Hand-over after the visit to a maker of bagless cordless stick vacuums. They need a dust bin for their machine, as first fit and as a spare: 100,000 a year, at a factory cost of about €6.

**Use.** The owner points the vacuum into a waste bin and empties it with one thumb, without touching dirt. Fluff wraps round the machine's mesh shroud. It must be stripped off first, and only then may the floor end open, by at least 90 degrees if it swings. The thumb should need no more than 40 N, even when things are dusty, and the parts must bear 40 N. The bin must not come off while being emptied, but must come off without tools for rinsing in cold water. The dirt level must show from outside.

**Targets.** At least 1.3 litres inside with the shroud out. At most 350 g. Closed, with everything that sticks out: 220 mm long, 130 mm wide, 185 mm front to back. Suction 25 kPa. 5,000 emptyings. A drop from 0.8 m.

**What the vacuum fixes.**
- Shroud 80 mm across, entering at one end. An air seal there needs a smooth bore of 104.5 to 105 mm, 5 mm deep.
- Inlet duct 57 mm across, entering on the axis at the floor end. Round it, a fine-dust tube of 70 mm bore ends 182 mm from the bin's shroud end.
- A runner along the front grips two flanges, 43 mm over all, on webs 33 mm apart inside. Its arched back peaks 72 mm from the bin's axis and has a window to lock into. One fixed peg reaches in partway along it, and a second nearer its floor end.

**Maker.** A plastics moulder with a small wire shop. Assembly is by hand in simple jigs, and there is no gluing or welding line.

**Design reasoning**

**A tube with a hole at each end**

The vacuum fixes most of the envelope. Its air seal wants a 105 mm bore. Round that I need a 1.8 mm ring wall, 0.25 mm of play and a 2 mm clear wall, which makes the tube 113 mm across. The fine-dust tube ends at 182 mm, so the closure sits just beyond it and the bin comes out at 198 mm over the hinge.

Suction sets the wall. With both ends held round, a tube buckles at about 0.92·E·(t/r)^2.5/(L/r). For polycarbonate at E = 2,300 MPa, t = 2, r = 55.5 and L = 190 mm that gives 150 kPa, six times the 25 kPa. A 1 mm wall would give 27 kPa, which is no margin. Acrylic is clear too, but it is brittle in a drop and in snap features, so the tube is polycarbonate.

All the mechanism goes outside the tube. That leaves the inside to dirt, and no hole pierces the wall between the seals. A thin baffle stands on the bore, to calm the swirl over settled dirt.

**Strip first, open second**

If only the floor end opened, the fluff would stay on the shroud. A scraper ring moving inside a fixed bin would need a drive through the wall. So the whole bin slides along the runner and carries a soft wiper at its shroud end. The wiper's 79 mm lip drags on the 80 mm shroud and pushes fluff toward the opening.

The door must wait for the end of that slide. A rod worked straight from the thumb could open it at once, so I let the runner's first peg do it. Seen from the bin, that peg moves toward the shroud end. A wedge pulled that way would press the door's barb, and the door, shut. I need a wedge that moves toward the door, so a pawl reverses the motion: the peg pushes its nose down and its lobe lifts the rod.

The lobe's corner has a 5.5 mm radius, centred 8.8 mm to the side of the pivot and 0.7 mm above it. At 71 degrees it has raised the rod by 8.8·sin 71° + 0.7·cos 71° + 5.5 − 6.2 = 7.8 mm. A post stops the pawl at 75 degrees, and a peg under the rod stops the rod at 8 mm. When the bin goes home, the peg swings the nose the other way. The nose lies in a layer outside the rod, so the pawl idles back without moving it.

The rod's tip has a 25 degree ramp. It runs between two lips on the body and pushes the barb outward. The barb hooks 1.2 mm under the lips and leaves them after about 6 mm of stroke. The rest of the stroke pushes the door ajar. A torsion spring swings it on, to a stop at 105 degrees.

**The thumb and the two locks**

The bin must stay home in use, so the thumb lever is also the lock. It rocks 12 degrees on two pins, and its hook sits 2 mm deep in the runner's window. Rocking lifts the hook's tip by 2.4 mm. A square hook face would have to shove the bin back about 1.5 mm before letting go. Raked at 30 degrees it needs less than half a millimetre, and the load still turns the hook inward.

Two springs hold the lever, each 9.3 N/mm × 1.5 mm = 14 N, acting 5.9 mm from the pivot. With the thumb 26 mm out, unlocking starts at 2 × 14 × 5.9 / 26 = 6 N. The thumb fin reaches 93 mm from the bin's axis. Using up the 185 mm depth would let it reach 112 mm, but the thumb's arm would grow from 26 to 45 mm and load the pivots about 1.6 times as hard.

At 40 N the lever lies on its stop, 8.7 mm from the pivot, and its springs push with 50 N in all. Together they push it outward with (40 × 26 − 50 × 5.9) / 8.7 + 50 = 136 N. With the thumb's own 40 N along the bin, each lug eye holds about 71 N on 12.8 mm², or 5.5 MPa before the hole's stress raiser. The lever is glass-filled nylon, for its thin fin and hook.

The second lock keeps the bin on the machine. A red button carries a tooth that meets the runner's last peg. Pressing the button rocks it 12 degrees and sinks the tooth from 2.1 mm above the rails to just below them. The bin then slides off for rinsing. Pins, screws and springs are stainless for that reason.

**Ends and seals**

The shroud end could be part of the tube, but the wiper's second shot would then need a tool as long as the bin. A separate ABS collar, 19 mm high, makes that a small tool. With no gluing or welding, two tapping screws hold it. They lie at 9.5 mm, outside a silicone seal that starts at 12.5 mm and is squeezed by 0.6 mm.

The door is polycarbonate with its catch, hinge cheeks and inlet neck moulded in. The €6 aim decides that: a separate latch would add pieces and handling. Suction pulls the door shut with 0.025 × π(55.4² − 28.5²) = 177 N, so the catch never carries it. A silicone lip in a groove of the door is bent 1 mm by the tube's rim. A second soft shot on the neck seals duct and fine-dust tube.

**Tools and assembly**

At 100,000 a year every plastic piece earns a steel mould. The body needs a long core, drafted 0.5 degrees, two splits and a front slide. Lifters in that slide step out from under the hooks. The gate hides on the rim under the collar. Pawl, rod and button suit plain two-plate moulds. The rod is acetal and the pawl nylon, because they rub on each other. Silicone seals are compression moulded, and springs come from the wire shop. Pins and screws are bought.

Assembly runs as follows:
1. The collar goes in with wiper and seal, then its two screws.
2. The button spring goes in, then the button, which snaps under its clip.
3. The rod, with its spring, is laid 3.5 mm short and slid under its keepers until it clicks over its peg.
4. Pawl spring, pawl and pivot screw follow.
5. Lever springs, lever and two pins go on.
6. Last come the door spring, the door with its seals on, held wide open, and the hinge pin.

**Against the brief**

- Size: met, at 198 mm long (220 allowed), 114 mm over the door seal (130) and about 165 mm front to back (185).
- Room: met, 1.47 litres between the collar and the bead near the door, against 1.3.
- Mass: met, 300 g against 350 g.
- Air seal's bore: 104.9 mm narrowing to 104.6 mm as drawn, within 104.5 to 105 mm, but mouldings may stray by more than the 0.1 mm left. The collar's tool must be trimmed to measured shots.
- Opening: met, 105 degrees, and only at the end of the slide.
- One thumb, no dirt touched: the fin works lock, slide and door from outside; the thumb's reach over the whole slide is to be tried.
- Stripping the shroud: it comes before the opening, but how clean it wipes is to be tested.
- Staying on while emptied: the button's tooth stands in the last peg's way; to be tested with hard pushes.
- Suction: met for the wall, at 150 kPa against 25 kPa; the seals need a leak test.
- Thumb force: missed at worst. I estimate 21 N with ordinary friction and 13 to 36 N over its usual range, but up to 59 N with a dusty catch. To be tested. Before release the door's catch must be made softer, until the dusty sum, too, stays below 40 N. It may then hold the door less firmly in a drop. The model still has the stiffer catch.
- Bearing 40 N: the lug eyes, the weak link, hold it by hand sum. Pulled backward, the lever bears only 4.8 mm from its pivot, which doubles their stress to 11 MPa. Four times that at the hole's edge is 44 MPa, against a yield of about 60 MPa. The whole load path is to be tested. A hard backward pull of about 100 N may leave a slight set in the eyes; if the buyer expects such pulls, they must be thickened.
- Removal without tools: not yet shown. The pressed tooth lies only 0.1 mm below the rails' tops, and the trunnions' play alone is as much. The tooth must be lowered or its travel lengthened, then tested. Visible dirt: met, through the clear tube.
- 5,000 emptyings and the drop: to be tested.
- Cost: not costed; mouldings, bought parts and assembly time must be priced against the €6. The moulded-in rails, catch and hinge serve it, as do the second-shot wiper and inlet seal.

Some uneven wall stays open. It is 3.5 mm at the bead that centres the door, which may sink, and about 1.2 mm under the button's spring. A filling study must clear both, or the bead be thinned and the spring's cup made shallower. The rod has under 2 mm of stroke left after the barb is free, so both of the runner's pegs, the one that turns the pawl and the one that halts the bin, and its window need checking on a real vacuum before tools are cut.

design.py (build123d, millimetres) builds the pieces and their assembly, and ends with product, the parts list, where each made piece names the folder of its shop programs.

FILE: design.py
"""Clear dust bin of a cordless stick vacuum, standing on its collar.

The bin slides on the vacuum's runner, a channel that wraps the rails' flanges and passes under the lever. The thumb rocks the
lever's hook out of a window in the runner's back and pushes the bin along, so that the wiper strips the shroud. Only at the end
of that slide does a peg of the runner turn the pawl, whose lobe drives the rod, which frees the door and pushes it ajar. A second
peg then meets the release button's tooth and halts the bin.
"""
from math import radians, tan

from build123d import *


# Sizes named _Y are distances from the bin's axis; pairs are (from, to).
DRAFT, PLAY, WALL, RIB = 0.5, 0.25, 2, 1.5

# The vacuum's runner, no part of the bin: 2 mm walls, a trip peg from x = 11 outward, a stop peg just clear of the rails' tops
RUNNER_Y, RUNNER_R = 38, 34  # centre and radius of its arched back

# Body
BIN_R, RIM_R, BODY_Z, SEAM_Z = 56.5, 55.4, (2.5, 192.4), 164
BORE_R, BEAD_R, BEAD_Z, ROOT_Y = BIN_R - WALL, 52, (181.5, 188), 42
BAFFLE_R, BAFFLE_T, BAFFLE_Z, BAFFLE_ANGLE = 46, 1.2, (125, 177), -110
RAIL_X, RAIL_Y, RAIL_Z, FLANGE_X = (16.5, 18.5), 63, 76, 21.5
LEAD_X, LEAD_Y, LEAD_Z, SHOE_Z, RIDGE_X, RIDGE_Y = (15.2, 17), 61.3, (23, 71), 34, (15, 19), 55
GUARD_X, GUARD_TOP_X, GUARD_Z, LEDGE_Z = (6, 26), 19, (189.7, 195), 191
PANEL_X, PANEL_Z, PIP_AT = (7.5, 15.5), (191.5, 194), (10, 16)
BED_Y, SKID_X, KEEPER_Y, KEEPER_X, GUIDE_Z = 57, (3.2, 4.7), 61.4, (1.3, 6.4), (49, 73.5)
FOOT_KEEPER_Z, TIP_KEEPER_Z, LIP_Z = (38.5, 41.2), (175.3, 178.3), (183, 186.5)
PLINTH_X, PLINTH_Z, LUG_X, EYE_R = (27.4, 35.8), (53, 67.4), (29.7, 33.7), 2.7  # lugs inside the lever's ends

# Collar, its seal and the wiper
COLLAR_H, SCREW_Y, SCREW_Z, SCREW_BOSS_D, SPUR_AT = 19, 57.3, 9.5, 7, (-1.5, 14)
BAND_R, BAND_Z, SQUEEZE = (51.8, 53), (12.5, 17.5), 0.6  # groove and sealing bead
THROAT_R, WIPER_R, WIPER_LIP_R, WIPER_Z = 42.5, (41.5, 43.5), (39.5, 40.5), (17.5, 29)

# Door and its seals
DOOR_R, DOOR_Z, PLATE_Z, SEAL_R, SPIGOT_Z = 55.5, (194, 196), 193, 57, 186.3  # underside of the plate
GROOVE_R, GROOVE_Z, LIP_T, LIP_BEND, STRETCH = 49.5, (189.5, 193.8), 1.2, 1, 0.3  # seat of the rim seal
NECK_R, NECK_Z, DUCT_R = (30, 32), 177, 28  # opening for the vacuum's inlet duct
RING_R, RING_BEAD_R, RING_Z, RING_STEP_Z = 34, 35.5, 174, 182
CATCH_W, CATCH_T, CATCH_Y, CATCH_Z = 9.6, 1.5, 61.5, 180
BARB_W, BARB, LAND, STRAP_Y, SLOT_W = 7, 1.2, 0.4, 51.5, 1.2  # depth of the barb, and slots beside the strap
BARB_ANGLE = 20  # the barb's working slope, flatter than the rod's ramp
HINGE_Y, HINGE_Z, KNUCKLE_R, KNUCKLE_X, OPEN = 60.5, 187.5, 3.3, (14.2, 18.4), 105  # hinge
COWL_R, COWL_T, TONGUE_X, TONGUE_Y, HEEL, CRADLE_X = 3.6, 4, 31, 38, (9, 12), (6.5, 11.7)
HINGE_PIN, LEVER_PIN = dict(d=2.5, length=45, knurl=3.5), dict(d=2, length=9, knurl=1.8)

# Rod
STROKE, FITTING = 8, 3.5  # working stroke, and the slide that engages the keepers on assembly
ROD_W, ROD_Y, ROD_Z, SPINE_W, SPINE_Y = 8.4, (57.2, 59.2), (30.5, 178.5), 2, 62.7
FOOT_X, FOOT_H, FOOT_R, BOX_Y, BOX_Z = -13, 9.2, 4.2, 63.8, (126.5, 154)
RAMP_H, RAMP_L, PEG_W, PEG_Y, PEG_Z = 2, 4.5, 4, 57.9, (67, 70)  # the spine's ramp, and the peg under the rod

# Lever
LEVER_X, LEVER_Y, LEVER_Z, SKIRT_Z, STEP_Y = 36.2, (58, 67), (53, 66.5), (42.5, 63.3), 61
ARCH_X, ARCH_R, BLEND_R = 27, (RUNNER_R + 2, RUNNER_R + 4.3), 1.5
FIN_X, FIN_Y, FIN_Z, FIN_T, FIN_TILT = 34.4, 93, 57.8, 2.4, 7.5  # reach of the fin
AXLE_Y, ROCK, HOOK_W, HOOK_BITE, HOOK_Z, HOOK_RAKE = 62, 12, 10, 2, 45.2, 30  # pivot and hook
WELL_D, WELL_Z = (5, 7.2), 63.7  # wells of its springs

# Pawl, in its own plane about the pivot
PIVOT_Z, PIVOT_D, PIVOT_Y, PAWL_Y = 24.3, 5, 64.5, 57.4
HUB_D, HUB_H, LOBE_X, LOBE_R, LOBE_H, LOBE_STEP = 11, 9.5, -14.3, 5.5, 4.3, (-8, -3.5)
NOSE_X, NOSE_T, FINGER_W, FINGER_L, EYELET_D = (10, 15.5), 2.5, 2.5, 13.5, 1.3
SWING, BACKSWING, POST_D, POST_AT, CHAMBER_D, LEG_ANGLE = 75, 53, 3, 11.2, 8, 37  # posts and spring chamber

# Release button, about its trunnions
BUTTON_X, BUTTON_Y, BUTTON_Z, CLASP_Z, CLASP_GRIP = -11.2, 57.6, 96, (108, 111), 0.9
BUTTON_W, BUTTON_L, BUTTON_H, KNEE, RISE, TOOTH, TOOTH_H = 8.6, 25.5, (2.1, 4.1), 15.2, 1.6, (3.7, 11.2), 7.5
TAIL_W, TAIL_L, TAIL_H, TRUNNION_D, TRUNNION_L = 3.6, 5.2, 2, 3, 9
FORK_Z, SILL_Y, CLIP_Y, CLIP_GRIP = (-4.3, 3.2), 55.8, 60.8, 1  # forks of the trunnions, and legs of the tail's clip
PRESS, CUP_AT, CUP_D, CUP_Y = 12, 18, (5.4, 7.4), 54.1  # travel and spring seats

# Springs and screws
WIRE, LEAN = "stainless spring steel 301", (15, 11)  # lean of the door spring's legs
ROD_SPRING = dict(wire=0.5, outer=4.8, active_coils=15, free_length=22, fitted_length=18.8)
LEVER_SPRING = dict(wire=0.8, outer=4.6, active_coils=7, free_length=12, fitted_length=10.5)
BUTTON_SPRING = dict(wire=0.4, outer=5, active_coils=3.5, free_length=7.8, fitted_length=6.8)
PAWL_SPRING = dict(wire=0.7, radius=3.3, pitch=-0.75, wound=3 * 360 + 142, legs=(12, 3.7), tang=4, free=8)
DOOR_SPRING = dict(wire=0.9, radius=2, pitch=1, wound=20 * 360 + 90 - sum(LEAN), legs=(4.8, 6.2), free=-115)
TANG_R = 1  # bend of the pawl spring's tang
SCREW_D, SCREW_L, HEAD_D, PILOT_D, CLEAR_D = 2.2, 9.5, 4.2, 1.75, 2.5  # ST2.2 pan heads, locked by the threads they form
PIVOT_SCREW_D, PIVOT_SCREW_L, PIVOT_HEAD_D, PIVOT_PILOT_D = 2.5, 8, 7, 2.1

# Sizes that follow
CHANNEL_X, CHANNEL_Y, PILOT_Y = ROD_W / 2 + PLAY, ROD_Y[1] + PLAY, SCREW_Y - SCREW_L - 0.7
PIN_D, PIN_L = HINGE_PIN["d"], HINGE_PIN["length"]
SPIGOT_R, BEAD_CREST = BEAD_R - PLAY, (BEAD_R - 0.05, BEAD_Z[0] + RIB)
WELL_X, WELL_Y = sum(LUG_X) / 2, LEVER_Y[0] - LEVER_SPRING["fitted_length"]
SPRING_Y, SPRING_Z = BED_Y + 0.1 + ROD_SPRING["outer"] / 2, BOX_Z[0] + RIB
ABUTMENT_Z, CUP_Z = SPRING_Z + ROD_SPRING["fitted_length"], BUTTON_Z + CUP_AT
PAWL_BACK, SEAT_H = ROD_Z[0] - PIVOT_Z, CUP_Y + BUTTON_SPRING["fitted_length"] - BUTTON_Y
IN_PAWL = Pos(0, 0, -0.5) * Rot(0, 0, LEG_ANGLE - 90) * Rot(180, 0, 0)  # where its spring lies
SIDES, CUT = (1, -1), Mode.SUBTRACT
front, side, level = Plane.XZ.offset, Plane.YZ.offset, Plane.XY.offset


def across(width, middle=0):
    return middle - width / 2, middle + width / 2


def rect(us, vs):
    with BuildSketch() as sketch, Locations((sum(us) / 2, sum(vs) / 2)):
        Rectangle(abs(us[1] - us[0]), abs(vs[1] - vs[0]))
    return sketch.face()


def disc(d, u=0, v=0):
    with BuildSketch() as sketch, Locations((u, v)):
        Circle(d / 2)
    return sketch.face()


def outline(*corners):
    """A polygon; a corner with a third number is rounded to that radius."""
    with BuildSketch() as sketch:
        Polygon(*[c[:2] for c in corners], align=None)
        for u, v, radius in (c for c in corners if len(c) == 3):
            fillet(sketch.vertices().sort_by_distance((u, v))[0], radius)
    return sketch.face()


def ring(*corners, mode=Mode.ADD):
    return revolve(Plane.XZ * outline(*corners), Axis.Z, mode=mode)


def tapered(plane, face, depth, mode=Mode.ADD, angle=DRAFT):
    """An extrusion that narrows by the draft."""
    with BuildPart() as feature:
        extrude(plane * face, depth)
        draft(feature.faces() - feature.faces().filter_by(plane), plane, angle if depth > 0 else -angle)
    add(feature.part, mode=mode)


def flared(plane, face, depth, mode=Mode.ADD):
    """A boss drawn from its top, or a pocket from its floor: it widens by the draft."""
    tapered(plane, face, depth, mode, -DRAFT)


def boss(face, y):
    """A boss that grows out of the front of the body."""
    flared(front(y), face, ROOT_Y - y)


def bore_at(z):
    return BORE_R - (z - BODY_Z[0]) * tan(radians(DRAFT))


def bore():
    """The room in the body; a bead centres the door end on the door's spigot, which swings in past a flared mouth."""
    (bottom, rim), (z0, z1) = BODY_Z, BEAD_Z
    return ring((0, bottom), (BORE_R, bottom), (bore_at(z0), z0), BEAD_CREST, (BEAD_R, z1), (RIM_R - RIB, rim), (0, rim),
                mode=Mode.PRIVATE)


def hinge_pocket():
    # The room for the door spring between the knuckles
    with BuildPart() as pocket:
        floor = rect(across(2 * KNUCKLE_X[0]), (ROOT_Y, HINGE_Y + COWL_R)) - disc(2 * (RIM_R + PLAY))
        flared(level(HINGE_Z - COWL_R), floor, 2 * COWL_R)
    return pocket.part


def make_body():
    bottom, rim = BODY_Z
    with BuildPart() as body:
        # Guard beside the catch
        (x0, x1), (z0, z1) = GUARD_X, GUARD_Z
        boss(outline((x0, z0), (x1, z0 + 0.2), (x1, LEDGE_Z + 0.2), (GUARD_TOP_X, z1), (x0, z1)), RAIL_Y)
        flared(level(LEDGE_Z), rect((0, x1 + 1), (WALL - RAIL_Y, 0)), 5, CUT)
        flared(front(RAIL_Y - 0.6), rect(PANEL_X, PANEL_Z), 1, CUT)
        # Rail for the runner: a ridge, a lead with its shoe, and beyond the lever the web and flange, with lead-ins
        x1, (web, flank), (toe, start) = LEAD_X[1], RAIL_X, LEAD_Z
        boss(rect(RIDGE_X, (bottom + 0.5, start + 0.5)), RIDGE_Y)
        boss(outline((web, start), (x1 + 0.3, start), (flank, RAIL_Z), (flank, z0 + 0.5), (web, z0 + 0.5)), RAIL_Y)
        extrude(Plane.YZ * outline((-LEAD_Y, 0), (-LEAD_Y, start), (-RAIL_Y, RAIL_Z), (-RAIL_Y, 0)), FLANGE_X, mode=CUT)
        boss(rect(LEAD_X, (toe + 0.5, start + 1)), BED_Y - 0.7)
        boss(outline((web, toe), (flank - 0.8, toe), (flank, toe + WALL), (flank, SHOE_Z, 0.8), (web, SHOE_Z)), LEAD_Y)
        extrude(front(LEAD_Y) * outline((x1, start + 0.5), (FLANGE_X, RAIL_Z), (FLANGE_X, z0 + 0.5), (x1, z0 + 0.5)), -RIB)
        # The rod's skid, guide wall and tip keeper
        boss(rect(SKID_X, (FOOT_KEEPER_Z[0] - 0.2, TIP_KEEPER_Z[1])), BED_Y)
        boss(outline((CHANNEL_X + 0.05, TIP_KEEPER_Z[0]), (KEEPER_X[1], TIP_KEEPER_Z[0], 1), (KEEPER_X[1], z0 + 1),
                     (CHANNEL_X + 0.2, z0 + 1)), KEEPER_Y)
        inner, reach = side(KEEPER_X[0]), CHANNEL_X + 0.5 - KEEPER_X[0]
        extrude(inner * rect((-KEEPER_Y, -CHANNEL_Y), TIP_KEEPER_Z), reach)
        # Lip for the door's barb; past a short land, its slope throws the freed barb clear
        (low, high), clear = LIP_Z, BARB + 0.1 - KEEPER_Y
        extrude(inner * outline((-KEEPER_Y, low), (-CHANNEL_Y, low), (-CHANNEL_Y, high), (clear, high), (-KEEPER_Y, low + LAND)),
                reach)
        # Plinth of the lever, whose foot and sloping cap are its stops
        (low, high), axle = PLINTH_Z, Pos(-AXLE_Y, FIN_Z)
        boss(rect(PLINTH_X, (low, FIN_Z - EYE_R + 0.2)), LEVER_Y[0])
        boss(rect(PLINTH_X, (WELL_Z, high)) + disc(WELL_D[1], WELL_X, WELL_Z), LEVER_Y[0])
        rocked = axle * Rot(0, 0, -ROCK) * rect((0, AXLE_Y - LEVER_Y[0]), (0, 12))
        extrude(side(WELL_X) * rocked, WELL_D[0], both=True, mode=CUT)
        boss(rect(LUG_X, across(2 * EYE_R, FIN_Z)), AXLE_Y + EYE_R)
        fillet(body.edges().filter_by(Axis.X).group_by(Axis.Y)[0], EYE_R - 0.2)
        extrude(side(WELL_X) * axle * disc(LEVER_PIN["d"] + 0.2), WELL_D[0], both=True, mode=CUT)
        flared(front(WELL_Y), disc(WELL_D[0], WELL_X, WELL_Z), LEVER_Y[0] - WELL_Y, CUT)
        mirror(about=Plane.YZ)
        # The tube, with a fine seam and a pip between the rails
        ring((0, bottom), (BIN_R, bottom), (RIM_R, rim), (0, rim))
        revolve(Plane.XZ.rotated((0, 0, -108)) * disc(1, RIM_R, SEAM_Z), Axis.Z, 36)
        boss(disc(RIB, *PIP_AT), BIN_R)
        # The rod's foot keeper and side guide
        boss(rect(across(ROD_W), FOOT_KEEPER_Z), BED_Y)
        boss(rect((CHANNEL_X + 0.05, KEEPER_X[1]), FOOT_KEEPER_Z), KEEPER_Y)
        extrude(inner * rect((-KEEPER_Y, -CHANNEL_Y), FOOT_KEEPER_Z), reach)
        boss(rect((-CHANNEL_X - RIB, -CHANNEL_X - 0.05), GUIDE_Z), ROD_Y[1])
        boss(rect(across(PEG_W), PEG_Z), PEG_Y)
        # Abutment and bed of the rod spring
        boss(rect(across(ROD_SPRING["outer"] - 0.2), (ABUTMENT_Z, ABUTMENT_Z + WALL)), BOX_Y - RIB - 0.4)
        boss(rect(across(RIB), (SPRING_Z, ABUTMENT_Z + 1)), BED_Y)
        # Pivot boss and thrust ring of the pawl, its stop post, and a lower post: the spring's leg lies between them
        pivot, leg = Pos(0, PIVOT_Z), PAWL_SPRING["radius"] - PAWL_SPRING["wire"] / 2
        boss(pivot * disc(PIVOT_D), PIVOT_Y)
        tapered(front(PIVOT_Y), pivot * disc(PIVOT_PILOT_D + 0.1), -PIVOT_SCREW_L - 0.6, CUT)
        boss(pivot * (disc(HUB_D) - disc(CHAMBER_D) - rect((0, HUB_D), (-2.2, 1))), PAWL_Y - 0.1)
        boss(pivot * Rot(0, 0, -SWING) * disc(POST_D, POST_D / 2, POST_AT), PAWL_Y + LOBE_H - 0.4)
        boss(pivot * Rot(0, 0, LEG_ANGLE) * disc(POST_D, POST_AT - RIB, POST_D / 2 - leg), PAWL_Y + 1)
        # Spring cup of the release button, whose sloping rim is its stop
        boss(disc(CUP_D[1], BUTTON_X, CUP_Z), BUTTON_Y)
        trunnion, back, seat = Pos(-BUTTON_Y, BUTTON_Z), BUTTON_H[0], TRUNNION_D + 0.2
        plate = outline((-back, 0), (-back, KNEE), (-back - RISE, BUTTON_L), (-TOOTH_H, BUTTON_L), (-TOOTH_H, 0))
        extrude(side(BUTTON_X) * trunnion * Rot(0, 0, -PRESS) * plate, BUTTON_W / 2, both=True, mode=CUT)
        flared(front(CUP_Y), disc(CUP_D[0], BUTTON_X, CUP_Z), TOOTH_H, CUT)
        # Its forks, which take the load along the bin both ways, its clasps, and the springy clip over its tail
        for hand in SIDES:
            neck, edge = BUTTON_X + hand * (TAIL_W / 2 + PLAY), BUTTON_X + hand * (BUTTON_W / 2 + PLAY)
            boss(Pos(0, BUTTON_Z) * rect((neck, neck + hand * WALL), FORK_Z), BUTTON_Y + 1.3)
            boss(rect((edge, edge + hand * 2.1), CLASP_Z), RAIL_Y)
            grip = rect((edge - hand * (CLASP_GRIP + PLAY), edge + hand), CLASP_Z)
            extrude(front(RAIL_Y) * grip, BUTTON_Y + BUTTON_H[1] - RAIL_Y)
        extrude(side(BUTTON_X) * trunnion * (disc(seat) + rect((-seat, 0), across(seat))), TRUNNION_L / 2, both=True, mode=CUT)
        end, barb = BUTTON_Z - TAIL_L - PLAY, BUTTON_Z - TAIL_L + CLIP_GRIP
        boss(rect(across(TAIL_W + 2.6, BUTTON_X), (end - 1, end)), RAIL_Y)
        extrude(level(end) * rect(across(TAIL_W, BUTTON_X), (-CLIP_Y, -SILL_Y)), RIB, both=True, mode=CUT)
        boss(rect(across(TAIL_W, BUTTON_X), (end - 4, barb)), SILL_Y)
        extrude(side(BUTTON_X) * outline((-CLIP_Y, end - 0.5), (-CLIP_Y, barb), (-CLIP_Y - LAND, barb), (-RAIL_Y, end - 0.1)),
                TAIL_W / 2, both=True)
        # Bosses of the collar screws, and a spur that stops the pawl's backswing
        boss(disc(3, *SPUR_AT), SCREW_Y + WALL)
        for hand in SIDES:
            flared(front(hand * (SCREW_Y + WALL)), disc(SCREW_BOSS_D, 0, SCREW_Z), -hand * 5)
            flared(front(hand * SCREW_Y), disc(HEAD_D + 0.4, 0, SCREW_Z), hand * 3, CUT)
        extrude(Plane.XZ * disc(CLEAR_D, 0, SCREW_Z), SCREW_Y, both=True, mode=CUT)
        # Hinge knuckles on a shelf that seats the spring, and the ledge that stops the door's heels
        hinge, r, low, root = Pos(HINGE_Y, HINGE_Z), KNUCKLE_R, -COWL_R - RIB, ROOT_Y - HINGE_Y
        knuckle = outline((root, low), (-WALL, low), (-WALL, -r), (r, -r, r - 0.1), (r, r, r - 0.1), (root, r))
        ledge = Rot(0, 0, -OPEN) * rect(HEEL, (root, -r))
        for hand in SIDES:
            tapered(Plane.YZ, hinge * knuckle, hand * KNUCKLE_X[1])
            flared(side(hand * PIN_L / 2), hinge * ledge, -hand * PIN_L / 2)
        add(hinge_pocket(), mode=CUT)
        # Two cradles hold the spring's coil in line for the pin, and two more keep it endwise
        for x in (hand * x for hand in SIDES for x in CRADLE_X):
            tapered(level(HINGE_Z - COWL_R - 0.1), rect(across(RIB, x), (BEAD_R, HINGE_Y + COWL_R + 0.1)), COWL_R)
        coil = 2 * DOOR_SPRING["radius"] + DOOR_SPRING["wire"]
        extrude(Plane.YZ * hinge * disc(coil + 0.4), CRADLE_X[0] + RIB, both=True, mode=CUT)
        extrude(Plane.YZ * hinge * disc(PIN_D + 0.2), PIN_L / 2, both=True, mode=CUT)
        add(bore(), mode=CUT)
        # Baffle on the bore, which calms the swirl over the settled dirt
        low, high = BAFFLE_Z
        with BuildPart():
            ring((BORE_R, low), (BORE_R, BEAD_CREST[1]), BEAD_CREST, (BAFFLE_R, high), (BAFFLE_R + 0.5, low + 9, 5))
            flared(level(low), Rot(0, 0, BAFFLE_ANGLE) * rect((0, BIN_R), across(BAFFLE_T)), rim - low, Mode.INTERSECT)
    return body.part


def make_collar():
    flange, (groove, band), (step, lip), seat, root = BODY_Z[0], BAND_R, BAND_Z, WIPER_R[1], WIPER_Z[0]
    foot, top, under = BORE_R - PLAY, bore_at(step) - PLAY, COLLAR_H - WALL
    with BuildPart() as collar:
        # Blind screw bosses, which bear on the body's bore
        ring((PILOT_Y - 1.2, flange), (BORE_R, flange), (bore_at(step - 0.5), step - 0.5), (groove - 1, step - 0.5),
             (groove - 1, COLLAR_H), (PILOT_Y - RIB, COLLAR_H))
        extrude(Plane.XZ * outline((-SCREW_D, SCREW_Z - SCREW_D, 2), (SCREW_D, SCREW_Z - SCREW_D, 2), (SCREW_D + 0.1, under + 1),
                                   (-SCREW_D - 0.1, under + 1)), BIN_R, both=True, mode=Mode.INTERSECT)
        # Flange, spigot, seal groove, top face and the wiper's rebate; the vacuum's own air seal seats in the smooth mouth
        ring((foot - WALL + 0.2, 0, 0.8), (BIN_R, 0, 0.8), (BIN_R, flange - 0.1), (foot, flange), (top, step - 0.1),
             (groove, step), (groove, lip), (band - 0.3, lip), (band - 0.3, COLLAR_H, 0.5), (seat, COLLAR_H), (seat, root),
             (THROAT_R, root), (THROAT_R, root - RIB, 0.8), (seat + RIB, root - RIB), (seat + 2 * RIB, under),
             (groove - WALL - 0.1, under, 1), (groove - WALL + 0.1, step - WALL, 1), (top - WALL, step - WALL, 0.8))
        # Pilot holes, and holes that core the bosses out
        for hand in SIDES:
            for z in SCREW_Z, under - WALL:
                flared(front(hand * PILOT_Y), disc(PILOT_D - 0.05, 0, z), hand * SCREW_L, CUT)
    return collar.part


def make_collar_seal():
    (groove, band), (step, lip) = BAND_R, BAND_Z
    bead = bore_at(step) + SQUEEZE
    with BuildPart() as seal:
        ring((groove, step), (bead, step), (bead, step + RIB, 1), (band, step + 3.5), (band, lip), (groove, lip))
    return seal.part


def make_wiper():
    (inner, outer), (root, lip) = WIPER_R, WIPER_Z
    with BuildPart() as wiper:
        ring((inner, root), (outer, root), (outer, COLLAR_H + 1), (WIPER_LIP_R[1], lip, 0.4), (WIPER_LIP_R[0], lip),
             (inner, COLLAR_H + 1))
    return wiper.part

def make_door():
    (under, top), (throat, neck), (low, high) = DOOR_Z, NECK_R, GROOVE_Z
    with BuildPart() as door:
        # Plate with the rim seal's groove, a spigot that keeps the body's mouth round, and the inlet neck
        ring((throat + 0.2, top, 1), (DOOR_R, top, 1.2), (DOOR_R, under), (GROOVE_R, high), (GROOVE_R, low),
             (SPIGOT_R, low - 0.1), (SPIGOT_R, SPIGOT_Z, 0.6), (SPIGOT_R - WALL, SPIGOT_Z), (GROOVE_R - RIB, low - 1.2, 1),
             (GROOVE_R - RIB - 0.1, PLATE_Z, 0.5), (neck + 0.2, PLATE_Z), (neck, NECK_Z), (throat, NECK_Z))
        # Catch: a tapering strap, slotted free of the plate, and its arm bend as one long spring; the barb has a lead-in
        y, barb, hold, strap = -CATCH_Y, BARB - KEEPER_Y, LIP_Z[0] - 0.05, under + CATCH_T
        with BuildSketch(level(top)), Locations((0, -DOOR_R)), GridLocations(CATCH_W + SLOT_W, 0, 2, 1):
            SlotOverall(2 * (DOOR_R - STRAP_Y), SLOT_W, rotation=90)
        extrude(amount=PLATE_Z - top, mode=CUT)
        extrude(front(STRAP_Y + 1) * rect(across(CATCH_W + SLOT_W), (PLATE_Z, top)), DOOR_R - STRAP_Y, mode=CUT)
        catch = outline((-STRAP_Y - 1, top), (-DOOR_R - 1, strap), (y - CATCH_T, strap, 2 * CATCH_T),
                        (y - CATCH_T, under - WALL), (y - 1.1, CATCH_Z), (y - 0.4, CATCH_Z), (y, CATCH_Z + 0.6),
                        (y, under, CATCH_T), (-DOOR_R, under), (-STRAP_Y - 1, (high + under) / 2))
        extrude(Plane.YZ * catch, CATCH_W / 2, both=True)
        # The barb's knee rides on the rod's ramp, so that the rod's end can't pinch the barb against its lips
        knee = barb - BARB / 2, hold - LAND - BARB / 2 / tan(radians(BARB_ANGLE))
        extrude(Plane.YZ * outline((y, hold), (barb, hold), (barb, hold - LAND), knee, (y, CATCH_Z), (y - 0.4, CATCH_Z)),
                BARB_W / 2, both=True)
        # Hinge cowl: a tongue, a wall for the spring's leg, and two cheeks whose heels are the door's stop
        toe, back, sole, half = HINGE_Y - KNUCKLE_R, HINGE_Y + HEEL[1], HINGE_Z - KNUCKLE_R, PIN_L / 2 + 0.3
        with BuildPart():
            extrude(Plane.YZ * outline((TONGUE_Y, under), (back, under), (back, top + 0.5, 1.2), (HINGE_Y, under + COWL_T, 10),
                                       (RIM_R - WALL, under + COWL_T, 10), (TONGUE_Y, top)), TONGUE_X, both=True)
            tapered(level(under), outline((TONGUE_X, 0), (TONGUE_X, back - 4, 12), (half, back), (-half, back),
                                          (-TONGUE_X, back - 4, 12), (-TONGUE_X, 0)), COWL_T, Mode.INTERSECT)
        tapered(level(under), rect(across(PIN_L - 1), (HINGE_Y + COWL_R, HINGE_Y + COWL_R + WALL)), -2.2)
        for hand in SIDES:
            tapered(level(under), rect((hand * (KNUCKLE_X[1] + PLAY), hand * half), (toe, back)), sole - under)
            fillet(door.edges().filter_by(Axis.X).sort_by_distance((hand * half, toe, sole))[0], KNUCKLE_R - 0.1)
            fillet(door.edges().filter_by(Axis.X).sort_by_distance((hand * half, toe, under))[0], 2.5)
        extrude(Plane.YZ * disc(PIN_D, HINGE_Y, HINGE_Z), PIN_L, both=True, mode=CUT)
    return door.part


def make_door_seal():
    (low, high), lip, inner = GROOVE_Z, BODY_Z[1] - LIP_BEND, GROOVE_R - STRETCH
    with BuildPart() as seal:
        # A band that is stretched into the groove, and a long soft lip that the body's rim bends back
        ring((inner, low), (GROOVE_R + 1.2, low), (GROOVE_R + RIB, high - 1.6, 0.5), (DOOR_R, lip), (SEAL_R - 0.3, lip - 0.3),
             (SEAL_R, lip), (DOOR_R, lip + LIP_T, 1), (GROOVE_R + RIB, high), (inner, high))
    return seal.part


def make_inlet_seal():
    throat, neck = NECK_R
    with BuildPart() as seal:
        # An inner lip for the inlet duct, an outer bead and a shoulder for the fine-dust tube
        ring((neck + 0.2, PLATE_Z), (neck, NECK_Z), (throat, NECK_Z), (DUCT_R, RING_Z + 0.7), (DUCT_R, RING_Z),
             (DUCT_R + 0.8, RING_Z), (throat + 0.7, RING_Z + RIB, 0.5), (neck - 0.3, RING_Z), (RING_R + 0.4, RING_Z),
             (RING_BEAD_R + 0.2, RING_Z + RIB, 0.4), (RING_R, RING_Z + 2.5, 1), (RING_R, RING_STEP_Z - 0.8, 1),
             (RING_BEAD_R - 0.3, RING_STEP_Z, 0.4), (RING_R - 0.5, RING_STEP_Z + 7), (RING_R - 0.4, PLATE_Z))
    return seal.part


def make_rod():
    (back, face), (heel, tip), half = ROD_Y, ROD_Z, ROD_W / 2
    with BuildPart() as rod:
        # Spine; its ramp wedges the door's barb off its lips and, to the end of the stroke, pushes it and the door onward
        start = PIVOT_Z + FINGER_L + 0.5
        spine = outline((-face, start), (-face, tip - 0.2), (RAMP_H - SPINE_Y, tip - 0.2), (-SPINE_Y, tip - RAMP_L),
                        (-SPINE_Y, start + 3))
        extrude(Plane.YZ * spine, SPINE_W, both=True)
        tapered(front(face), rect(across(SPINE_W), ROD_Z), BOX_Y - face, Mode.INTERSECT)
        # Strip with its foot
        tapered(front(back), outline((half, heel), (half, tip, 0.8), (-half, tip, 0.8), (-half, heel + FOOT_H, 0.5),
                                     (FOOT_X, heel + FOOT_H, FOOT_R), (FOOT_X, heel, FOOT_R)), face - back)
        flared(front(PEG_Y + 0.4), rect(across(PEG_W + 0.6), (PEG_Z[0] - STROKE, PEG_Z[1])), -WALL, CUT)
        # Spring box, cored from behind
        with BuildPart() as block:
            tapered(front(back), rect(across(ROD_W), BOX_Z), BOX_Y - back)
            fillet(block.faces().sort_by(Axis.Y)[0].edges(), 0.5)
        flared(front(BOX_Y - RIB), rect(across(ROD_W - 2 * RIB), (SPRING_Z, BOX_Z[1] - RIB)), back - BOX_Y, CUT)
        # Notch that passes the foot keeper on assembly
        z0, z1, x = FOOT_KEEPER_Z[0] + FITTING - PLAY, FOOT_KEEPER_Z[1] + FITTING + PLAY, KEEPER_X[0] - 0.2
        extrude(front(back) * outline((x, z0, 0.6), (ROD_W, z0), (ROD_W, z1), (x, z1, 0.6)), face - back, mode=CUT)
    return rod.part


def lever_hollow():
    """The room behind the lever: a tunnel for the runner, between two pockets."""
    with BuildPart() as hollow:
        # Pockets for the lugs, eased above so that the lever can rock
        reach = EYE_R + PLAY
        flared(front(AXLE_Y + reach), rect((LUG_X[0] - PLAY, LUG_X[1] + PLAY), (FIN_Z - reach, LEVER_Z[1])), -10)
        eased = Pos(-AXLE_Y, FIN_Z) * Rot(0, 0, ROCK) * rect((-10, 10), (reach, 12))
        extrude(Plane.YZ * eased, LEVER_X, mode=CUT)
        mirror(about=Plane.YZ)
        extrude(disc(2 * ARCH_R[0], 0, -RUNNER_Y) & rect(across(2 * ARCH_X), (-FIN_Y, -RUNNER_Y)), LEVER_Z[1] + 1)
    return hollow.part


def make_lever():
    (back, face), (bottom, top), crown = LEVER_Y, LEVER_Z, RUNNER_Y + ARCH_R[1]
    with BuildPart() as fin:
        with BuildSketch(Plane(origin=(0, -face, FIN_Z)).rotated((FIN_TILT, 0, 0))):
            with BuildLine():
                arc = ThreePointArc((-FIN_X, 1), (0, face - FIN_Y), (FIN_X, 1))
                Line(arc @ 0, arc @ 1)
            make_face()
        extrude(amount=FIN_T / 2, both=True)
        fillet(fin.edges().filter_by(GeomType.CIRCLE), 1)
    with BuildPart() as lever:
        # Arched band between two ends, with a sloping top, a round skirt and the thumb's fin
        with BuildSketch(level(FIN_Z)) as plan:
            add(disc(2 * ARCH_R[1], 0, -RUNNER_Y) & rect(across(2 * ARCH_X), (-FIN_Y, -back)))
            add(rect(across(2 * LEVER_X), (-face, 0)))
            fillet(plan.vertices().filter_by(lambda v: abs(v.X) < FIN_X), 4)
        extrude(amount=16, both=True, taper=2 * DRAFT)
        extrude(Plane.YZ * outline((-STEP_Y, top), (-back, top), (-back, 0), (-crown - 0.5, 0), (-crown - 0.5, SKIRT_Z[1])),
                LEVER_X + 1, both=True, mode=Mode.INTERSECT)
        with BuildSketch(Plane.XZ) as elevation:
            with BuildLine():
                arc = ThreePointArc((1 - ARCH_X, bottom), (0, SKIRT_Z[0]), (ARCH_X - 1, bottom))
                Line(arc @ 0, arc @ 1)
            make_face()
            add(rect(across(2 * LEVER_X + 1), (bottom, top + 1)))
            fillet(elevation.vertices().filter_by(lambda v: abs(v.X) < FIN_X), 2)
        skirt = extrude(amount=FIN_Y, mode=Mode.INTERSECT)
        fillet(lever.edges().filter_by(lambda e: e.center().Y < 1 - face and e.center().Z > SKIRT_Z[1] - 1), 1.8)
        fillet(lever.edges().filter_by(lambda e: e.center().Y < 1 - face and e.center().Z < bottom + 0.1), 0.8)
        fillet(lever.edges().filter_by(lambda e: abs(e.center().X) > LEVER_X - 1 and e.center().Y < -back - 1
                                       and abs(e.center().Z - FIN_Z) > 1), 0.5)
        band = lever.part
        add(fin.part)
        fillet(new_edges(band, fin.part, combined=lever.part), BLEND_R)
        # A flute along each end sets off its raised lip
        extrude(Plane.YZ * disc(3, -STEP_Y - 1.2, top + 0.6), LEVER_X, both=True, mode=CUT)
        add(lever_hollow(), mode=CUT)
        # Hook that locks the bin home, raked so that the load draws it in, with a lead-in below
        tip, root = RUNNER_Y + RUNNER_R - HOOK_BITE, crown - RIB
        extrude(Plane.YZ * outline((-tip, HOOK_Z), (-root, HOOK_Z + (root - tip) * tan(radians(HOOK_RAKE))),
                                   (-root, HOOK_Z - LAND + tip - root), (-tip, HOOK_Z - LAND)), HOOK_W / 2, both=True)
        add(skirt, mode=Mode.INTERSECT)
        # Holes for the pins
        extrude(Plane.YZ * disc(LEVER_PIN["d"], -AXLE_Y, FIN_Z), LEVER_X + 1, both=True, mode=CUT)
    return lever.part


def make_pawl():
    parting, (step_x, step_y), sole = level(LOBE_H), LOBE_STEP, 0.2 - HUB_D / 2
    with BuildPart() as pawl:
        # Lobe that lifts the rod's foot, nose that the runner trips, hub, and finger that meets the stop post
        lobe = outline((-WALL, 0), (-WALL, PAWL_BACK), (LOBE_X, PAWL_BACK, LOBE_R), (LOBE_X, step_y, 0.8), LOBE_STEP,
                       (step_x + step_y - sole, sole, 1), (0, sole))
        tapered(parting, lobe + disc(HUB_D), -LOBE_H)
        nose = outline((-1, 0), (NOSE_X[0], 0, 1), (NOSE_X[1], PAWL_BACK - 0.6), (NOSE_X[1], PAWL_BACK), (-1, PAWL_BACK))
        tapered(parting, nose, NOSE_T)
        finger = outline((0, 0), (0, FINGER_L, 0.8), (-FINGER_W, FINGER_L, 0.8), (-FINGER_W - 0.7, 8), (-FINGER_W - 2, 0))
        tapered(parting, finger + disc(HUB_D), HUB_H - LOBE_H)
        tapered(parting, finger, -RIB)
        slope = outline((HUB_D / 2 + WALL, HUB_H), (FINGER_L + 1, LOBE_H + 0.5), (FINGER_L + 1, HUB_H))
        extrude(Plane.YZ * slope, HUB_D, both=True, mode=CUT)
        # Bearing, room for the screw's head, and the eyelet for the spring's tang
        extrude(disc(PIVOT_D + 0.35), HUB_H, mode=CUT)
        flared(level(PIVOT_Y - PAWL_Y - PLAY), disc(PIVOT_HEAD_D + 0.6), 3, CUT)
        tang = (IN_PAWL * torsion_path(**PAWL_SPRING)) @ 1
        flared(level(0), disc(EYELET_D, tang.X - 0.3, tang.Y - 0.1), HUB_H, CUT)
        # The spring's chamber, which also cores out the lobe
        leg_room = outline((-0.9, 0), (-0.9, PAWL_BACK + 0.3), (-3.8, PAWL_BACK + 0.3), (-3.8, PAWL_BACK - WALL),
                           (LOBE_X + WALL, PAWL_BACK - WALL, LOBE_R - WALL), (LOBE_X + WALL, step_y + RIB), (-0.9, step_y + RIB))
        flared(level(LOBE_H - RIB), disc(CHAMBER_D) + leg_room, -LOBE_H, CUT)
    return pawl.part


def make_release_button():
    (back, face), (toe, crest) = BUTTON_H, TOOTH
    with BuildPart() as button:
        # Dished finger plate, and the ramped tooth that stands above rails and clasps to meet the runner's stop peg
        extrude(Plane.YZ * outline((toe, 0), (crest, back), (KNEE, back), (BUTTON_L, back + RISE), (BUTTON_L, RAIL_Y - BUTTON_Y),
                                   (KNEE + 2, face, 25), (crest, face, 0.4), (crest - 0.8, TOOTH_H), (crest - 1.4, TOOTH_H),
                                   (toe + 1, TAIL_H), (toe, TAIL_H)), BUTTON_W, both=True)
        tapered(Plane.XY, outline((-BUTTON_W / 2, 0), (BUTTON_W / 2, 0), (BUTTON_W / 2, BUTTON_L, 2.2),
                                  (-BUTTON_W / 2, BUTTON_L, 2.2)), TOOTH_H, Mode.INTERSECT)
        # Tail and trunnions
        tail = outline((-TAIL_L, 0, 0.5), (0, -1.2), (toe, 0), (toe, TAIL_H), (-TAIL_L, TAIL_H))
        extrude(Plane.YZ * tail, TAIL_W / 2, both=True)
        extrude(Plane.YZ * disc(TRUNNION_D), TRUNNION_L / 2, both=True)
        extrude(level(SEAT_H) * disc(CUP_D[0], 0, CUP_AT), -SEAT_H, mode=CUT)
        flared(level(SEAT_H), rect(across(BUTTON_W - 2 * RIB), (crest - 3.7, crest - RIB)), -SEAT_H, CUT)
    return button.part


def coil_spring(wire, outer, fitted_length, **_):
    with BuildPart() as spring:
        extrude(disc(outer) - disc(outer - 2 * wire), fitted_length)
    return spring.part


def torsion_path(radius, pitch, wound, legs, tang=0, **_):
    """A coil about Z, left-handed if its pitch is negative, between two straight legs; the last may end in an axial tang."""
    with BuildLine() as path:
        axis = Vector(0, 0, pitch).normalized()
        coil = Helix(abs(pitch), abs(pitch) * wound / 360, radius, mode=Mode.PRIVATE)
        coil = coil.mirror(Plane.XY) if pitch < 0 else coil
        add(coil)
        Line((radius, -legs[0]), coil @ 0)
        heading = Vector(0, 1).rotate(Axis.Z, wound)
        if tang:
            corner = coil @ 1 + heading * (legs[1] + TANG_R)
            FilletPolyline(coil @ 1, corner, corner + axis * (TANG_R + tang), radius=TANG_R)
        else:
            Line(coil @ 1, coil @ 1 + heading * legs[1])
    return path.wire()


def torsion_spring(wire, **coil):
    path = torsion_path(**coil)
    with BuildPart() as spring:
        with BuildSketch(Plane(path @ 0, z_dir=path % 0)):
            Circle(wire / 2)
        sweep(path=path)
    return spring.part


def make_rod_spring():
    return coil_spring(**ROD_SPRING)


def make_lever_spring():
    return coil_spring(**LEVER_SPRING)


def make_button_spring():
    return coil_spring(**BUTTON_SPRING)


def make_pawl_spring():
    return torsion_spring(**PAWL_SPRING)


def make_door_spring():
    return torsion_spring(**DOOR_SPRING)


def cross_recess(top, size):
    with BuildPart() as recess:
        ring((0, top - size / 2), (0.5, top - size / 2), (size / 2, top), (0, top))
        extrude(rect(across(size + 1), across(0.6)) + rect(across(0.6), across(size + 1)), top, mode=Mode.INTERSECT)
    add(recess.part, mode=CUT)


def knurled_pin(d, length, knurl):
    with BuildPart() as pin:
        ring((0, 0), (d / 2 - 0.5, 0), (d / 2, 0.9), (d / 2, length, 0.2), (0, length))
        # Straight knurl, which bites into the outer cheek
        with BuildSketch(level(length - 0.3)), PolarLocations(d / 2 - 0.1, 12):
            RegularPolygon(0.2, 4)
        extrude(amount=-knurl)
    return pin.part


def make_hinge_pin():
    return knurled_pin(**HINGE_PIN)


def make_lever_pin():
    return knurled_pin(**LEVER_PIN)


def make_screw():
    with BuildPart() as screw:
        ring((0, -SCREW_L), (0.2, -SCREW_L), (SCREW_D / 2, 1.8 - SCREW_L), (SCREW_D / 2, 0), (HEAD_D / 2, 0),
             (HEAD_D / 2, 1.8, 0.8), (0, 1.8))
        cross_recess(1.8, 2.4)
    return screw.part


def make_pivot_screw():
    r, head = PIVOT_SCREW_D / 2, PIVOT_HEAD_D / 2
    with BuildPart() as screw:
        ring((0, -PIVOT_SCREW_L), (r - 0.4, -PIVOT_SCREW_L), (r, 0.6 - PIVOT_SCREW_L), (r, 0), (head, 0), (head, 0.7, 0.3),
             (2.4, 0.7), (2.4, 2.4, 1), (0, 2.4))
        cross_recess(2.4, 2.8)
    return screw.part


if __name__ == "__main__":
    screw, lever_pin, lever_spring = make_screw(), make_lever_pin(), make_lever_spring()
    door_coil = DOOR_SPRING["pitch"] * DOOR_SPRING["wound"] / 360
    on_hinge = Location((-door_coil / 2, HINGE_Y, HINGE_Z), (0, 90, LEAN[0]))
    on_pivot = Location((0, -PAWL_Y, PIVOT_Z), (90, 0, 0))
    assembly = Compound(children=[
        Location() * make_body(),  # Body-1
        Location() * make_collar(),  # Collar-1
        Location() * make_collar_seal(),  # Collar seal-1
        Location() * make_wiper(),  # Wiper-1
        Location() * make_door(),  # Door-1
        Location() * make_door_seal(),  # Door seal-1
        Location() * make_inlet_seal(),  # Inlet seal-1
        Location((-PIN_L / 2, HINGE_Y, HINGE_Z), (0, 90, 0)) * make_hinge_pin(),  # Hinge pin-1
        on_hinge * make_door_spring(),  # Door spring-1
        Location() * make_rod(),  # Rod-1
        Location((0, -SPRING_Y, SPRING_Z)) * make_rod_spring(),  # Rod spring-1
        Location() * make_lever(),  # Lever-1
        *[Location((hand * (LEVER_X - LEVER_PIN["length"]), -AXLE_Y, FIN_Z), (0, hand * 90, 0)) * lever_pin
          for hand in SIDES],  # Lever pin
        *[Location((hand * WELL_X, -WELL_Y, WELL_Z), (90, 0, 0)) * lever_spring for hand in SIDES],  # Lever spring
        on_pivot * make_pawl(),  # Pawl-1
        on_pivot * IN_PAWL * make_pawl_spring(),  # Pawl spring-1
        Location((BUTTON_X, -BUTTON_Y, BUTTON_Z), (90, 0, 0)) * make_release_button(),  # Release button-1
        Location((BUTTON_X, -CUP_Y, CUP_Z), (90, 0, 0)) * make_button_spring(),  # Button spring-1
        Location((0, -PIVOT_Y, PIVOT_Z), (90, 0, 0)) * make_pivot_screw(),  # Pivot screw-1
        *[Location((0, -hand * SCREW_Y, SCREW_Z), (hand * 90, 0, 0)) * screw for hand in SIDES],  # Screw
    ])

    def legs(place, spring, body):
        path = place * torsion_path(**spring)
        return {"from": ["bin", tuple(path @ 0)], "to": [body, tuple(path @ 1)]}

    def made(folder, material, finish):
        return {"folder": folder, "material": material, "finish": finish}

    def pin(d, length, **_):
        return {"bought": f"knurled pin {d} x {length}, stainless", "material": "stainless steel 304", "finish": "stainless steel"}

    RED, FRONT = "#b5141f plastic", [0, -1, 0]
    catch_root, button_axis = [0, -CATCH_Y - CATCH_T / 2, DOOR_Z[0]], [BUTTON_X, -BUTTON_Y, BUTTON_Z]
    product = {
        "name": "Vacuum dust bin", "yearly": 100000, "part_of": "cordless stick vacuum",
        "pieces": {
            "Body": made("body", "PC", "clear"),
            "Collar": made("collar", "ABS", "#5c5c5c plastic"),
            "Collar seal": made("collar_seal", "silicone", "#474747 rubber"),
            "Wiper": made("wiper", "TPE", "#d42a45 rubber"),
            "Door": made("door", "PC", "clear"),
            "Door seal": made("door_seal", "silicone", "black rubber"),
            "Inlet seal": made("inlet_seal", "TPE", "#303030 rubber"),
            "Door spring": made("door_spring", WIRE, "stainless steel"),
            "Rod": made("rod", "acetal (POM)", RED),
            "Rod spring": made("rod_spring", WIRE, "stainless steel"),
            "Lever": made("lever", "PA6-GF30", RED),
            "Lever spring": made("lever_spring", WIRE, "stainless steel"),
            "Pawl": made("pawl", "PA6", RED),
            "Pawl spring": made("pawl_spring", WIRE, "stainless steel"),
            "Release button": made("release_button", "acetal (POM)", RED),
            "Button spring": made("button_spring", WIRE, "stainless steel"),
            "Hinge pin": pin(**HINGE_PIN),
            "Lever pin": pin(**LEVER_PIN),
            "Screw": {"bought": f"TAPPING {SCREW_D}x{SCREW_L}", "material": "stainless steel 304", "finish": "blackened steel"},
            "Pivot screw": {"bought": "flange head screw for plastics 2.5 x 8, black stainless", "material": "stainless steel 304",
                            "finish": "blackened steel", "grams": 0.7,
                            "threads": [{"male": True, "d": PIVOT_SCREW_D, "pitch": -1.1, "from": [0, 0, 0],
                                         "to": [0, 0, -PIVOT_SCREW_L]}]}},
        "bodies": {"bin": ["Body-1"], "lever": ["Lever-1", "Lever pin-1", "Lever pin-2"], "pawl": ["Pawl-1"], "slider": ["Rod-1"],
                   "door": ["Door-1", "Door seal-1", "Inlet seal-1", "Hinge pin-1"], "button": ["Release button-1"]},
        "joins": [["Wiper-1", "Collar-1", "overmould"], ["Inlet seal-1", "Door-1", "overmould"],
                  ["Hinge pin-1", "Door-1", "press"], ["Lever pin-1", "Lever-1", "press"], ["Lever pin-2", "Lever-1", "press"],
                  ["Release button-1", "Body-1", "snap"], ["Rod-1", "Body-1", "snap"]],

        "joints": [
            {"name": "lever", "type": "hinge", "on": "bin", "moves": "lever", "at": [0, -AXLE_Y, FIN_Z],
             "axis": [-1, 0, 0], "range": [0, ROCK]},
            # The pawl idles backward to let the trip peg by as the bin goes on the runner; its spring centres it
            {"name": "pawl", "type": "hinge", "on": "bin", "moves": "pawl", "at": [0, -PAWL_Y - LOBE_H, PIVOT_Z],
             "axis": [0, 1, 0], "range": [-BACKSWING, SWING]},
            {"name": "push", "type": "slide", "on": "bin", "moves": "slider", "at": [0, -ROD_Y[1], FIN_Z],
             "axis": [0, 0, 1], "range": [0, STROKE]},
            {"name": "door", "type": "hinge", "on": "bin", "moves": "door", "at": [0, HINGE_Y, HINGE_Z],
             "axis": [-1, 0, 0], "range": [0, OPEN], "after": {"pawl": SWING}, "holds_by": ["catch", "Body-1"]},
            {"name": "release", "type": "hinge", "on": "bin", "moves": "button", "at": button_axis,
             "axis": [-1, 0, 0], "range": [0, PRESS]}],
        "limbs": [{"name": "catch", "of": "Door-1", "at": catch_root, "axis": [-1, 0, 0], "range": [0, 12],
                   "box": [[-CATCH_W, -CATCH_Y - WALL, CATCH_Z - 1], [CATCH_W, -CHANNEL_Y, DOOR_Z[0] - 1]]}],
        "followers": [{"joint": "push", "between": ["Rod-1", "Pawl-1"], "toward": -1},
                      {"joint": "catch", "between": ["catch", "Rod-1", "Body-1"], "toward": -1}],
        "stops": [{"joint": "lever", "at": 0, "between": ["Lever-1", "Body-1"]},
                  {"joint": "lever", "at": ROCK, "between": ["Lever-1", "Body-1"]},
                  {"joint": "push", "at": 0, "between": ["Rod-1", "Body-1"]},
                  {"joint": "push", "at": STROKE, "between": ["Rod-1", "Body-1"]},
                  {"joint": "pawl", "at": -BACKSWING, "between": ["Pawl-1", "Body-1"]},
                  {"joint": "pawl", "at": SWING, "between": ["Pawl-1", "Body-1"]},
                  {"joint": "door", "at": OPEN, "between": ["Door-1", "Body-1"]},
                  {"joint": "release", "at": 0, "between": ["Release button-1", "Body-1"]},
                  {"joint": "release", "at": PRESS, "between": ["Release button-1", "Body-1"]}],
        "springs": [
            {"copy": "Rod spring-1", "from": ["slider", [0, -SPRING_Y, SPRING_Z]], "to": ["bin", [0, -SPRING_Y, ABUTMENT_Z]]},
            *[{"copy": f"Lever spring-{n}", "from": ["bin", [hand * WELL_X, -WELL_Y, WELL_Z]],
               "to": ["lever", [hand * WELL_X, -LEVER_Y[0], WELL_Z]]} for n, hand in enumerate(SIDES, 1)],
            {"copy": "Button spring-1", "from": ["bin", [BUTTON_X, -CUP_Y, CUP_Z]],
             "to": ["button", [BUTTON_X, -BUTTON_Y - SEAT_H, CUP_Z]]},
            {"copy": "Pawl spring-1", **legs(on_pivot * IN_PAWL, PAWL_SPRING, "pawl")},
            {"copy": "Door spring-1", **legs(on_hinge, DOOR_SPRING, "door")}],
        # Wiper and inlet seal are moulded in place, other seals stretched on, torsion springs wound up as fitted
        "order": [
            {"put": ["Body-1"]},
            {"group": "collar", "steps": [{"put": ["Collar-1"]}, {"put": ["Wiper-1"], "from": [0, 0, 1], "travel": 15},
                                          {"put": ["Collar seal-1"], "from": [0, 0, 1], "travel": 25}]},
            {"put": ["@collar"], "from": [0, 0, -1], "travel": 35},
            {"put": ["Screw-1"], "from": FRONT, "travel": 20},
            {"put": ["Screw-2"], "from": [0, 1, 0], "travel": 20},
            {"put": ["Button spring-1"], "from": FRONT, "travel": 15},
            # The button goes under its clasps tilted further than a finger can press it; its tail then snaps under the clip
            {"put": ["Release button-1"], "path": [[0, -1, -4], [0, -1.2, -11], [0, -15, 0]],
             "turn": {"at": [BUTTON_X, -BUTTON_Y, BUTTON_Z + 9.5], "axis": [-1, 0, 0], "angle": 18}},
            # The rod slides up under its keepers, bowed over the peg until that clicks into its groove
            {"group": "slider", "steps": [{"put": ["Rod-1"]}, {"put": ["Rod spring-1"], "from": [0, 1, 0], "travel": 20}]},
            {"put": ["@slider"], "path": [[0, 0, -FITTING], [0, -25, 0]]},
            # The spring lies slack between its posts, and the pawl's open eyelet is threaded on its upright tang
            {"put": ["Pawl spring-1"], "from": FRONT, "travel": 15},
            {"put": ["Pawl-1"], "from": FRONT, "travel": 15},
            {"put": ["Pivot screw-1"], "from": FRONT, "travel": 20},
            {"put": ["Lever spring-1", "Lever spring-2"], "from": FRONT, "travel": 20},
            {"put": ["Lever-1"], "from": FRONT, "travel": 25},
            {"put": ["Lever pin-1"], "from": [1, 0, 0], "travel": 15},
            {"put": ["Lever pin-2"], "from": [-1, 0, 0], "travel": 15},
            {"put": ["Door spring-1"], "from": [0, 0, 1], "travel": 15},
            {"group": "door", "steps": [{"put": ["Door-1"]}, {"put": ["Inlet seal-1"], "from": [0, 0, -1], "travel": 25},
                                        {"put": ["Door seal-1"], "from": [0, 0, -1], "travel": 25}]},
            # The door goes on wide open, its spring in sight and nearly slack, and the pin is pressed flush
            {"put": ["@door"], "turn": {"at": [0, HINGE_Y, HINGE_Z], "axis": [-1, 0, 0], "angle": OPEN}, "path": [[0, 30, 0]]},
            {"put": ["Hinge pin-1"], "from": [1, 0, 0], "travel": 40}],
        "show": [{"move": {"lever": ROCK}, "seconds": 0.7}, {"move": {"pawl": SWING}, "seconds": 1},
                 {"move": {"door": OPEN}, "seconds": 1.2}, {"move": {"lever": 0, "pawl": 0}, "seconds": 0.8},
                 {"move": {"release": PRESS}, "seconds": 0.4}, {"move": {"release": 0}, "seconds": 0.4},
                 {"move": {"door": 0}, "seconds": 1.6}],
        "spec": {"size": [2 * SEAL_R, None, DOOR_Z[0] + COWL_T], "grams": 300,
                 "work": [{"drive": "pawl", "by": "hand", "out": "push", "travel": STROKE}],
                 "loads": [{"on": "Lever-1", "newtons": 40, "way": [0, 0, 1], "at": [0, 5 - FIN_Y, FIN_Z - 4]},
                           {"on": "Release button-1", "newtons": 40, "way": [0, 0, -1],
                            "at": [BUTTON_X, -RAIL_Y - 1, BUTTON_Z + TOOTH[1] - 0.5]},
                           {"joint": "push", "newtons": 40}],
                 # The air comes in by the vacuum's duct and leaves by its shroud, which close the two mouths
                 "flows": [{"of": "air", "bar": -0.25, "in": [0, 0, DOOR_Z[0]], "out": [0, 0, BODY_Z[0]], "bore": 35}]},
    }
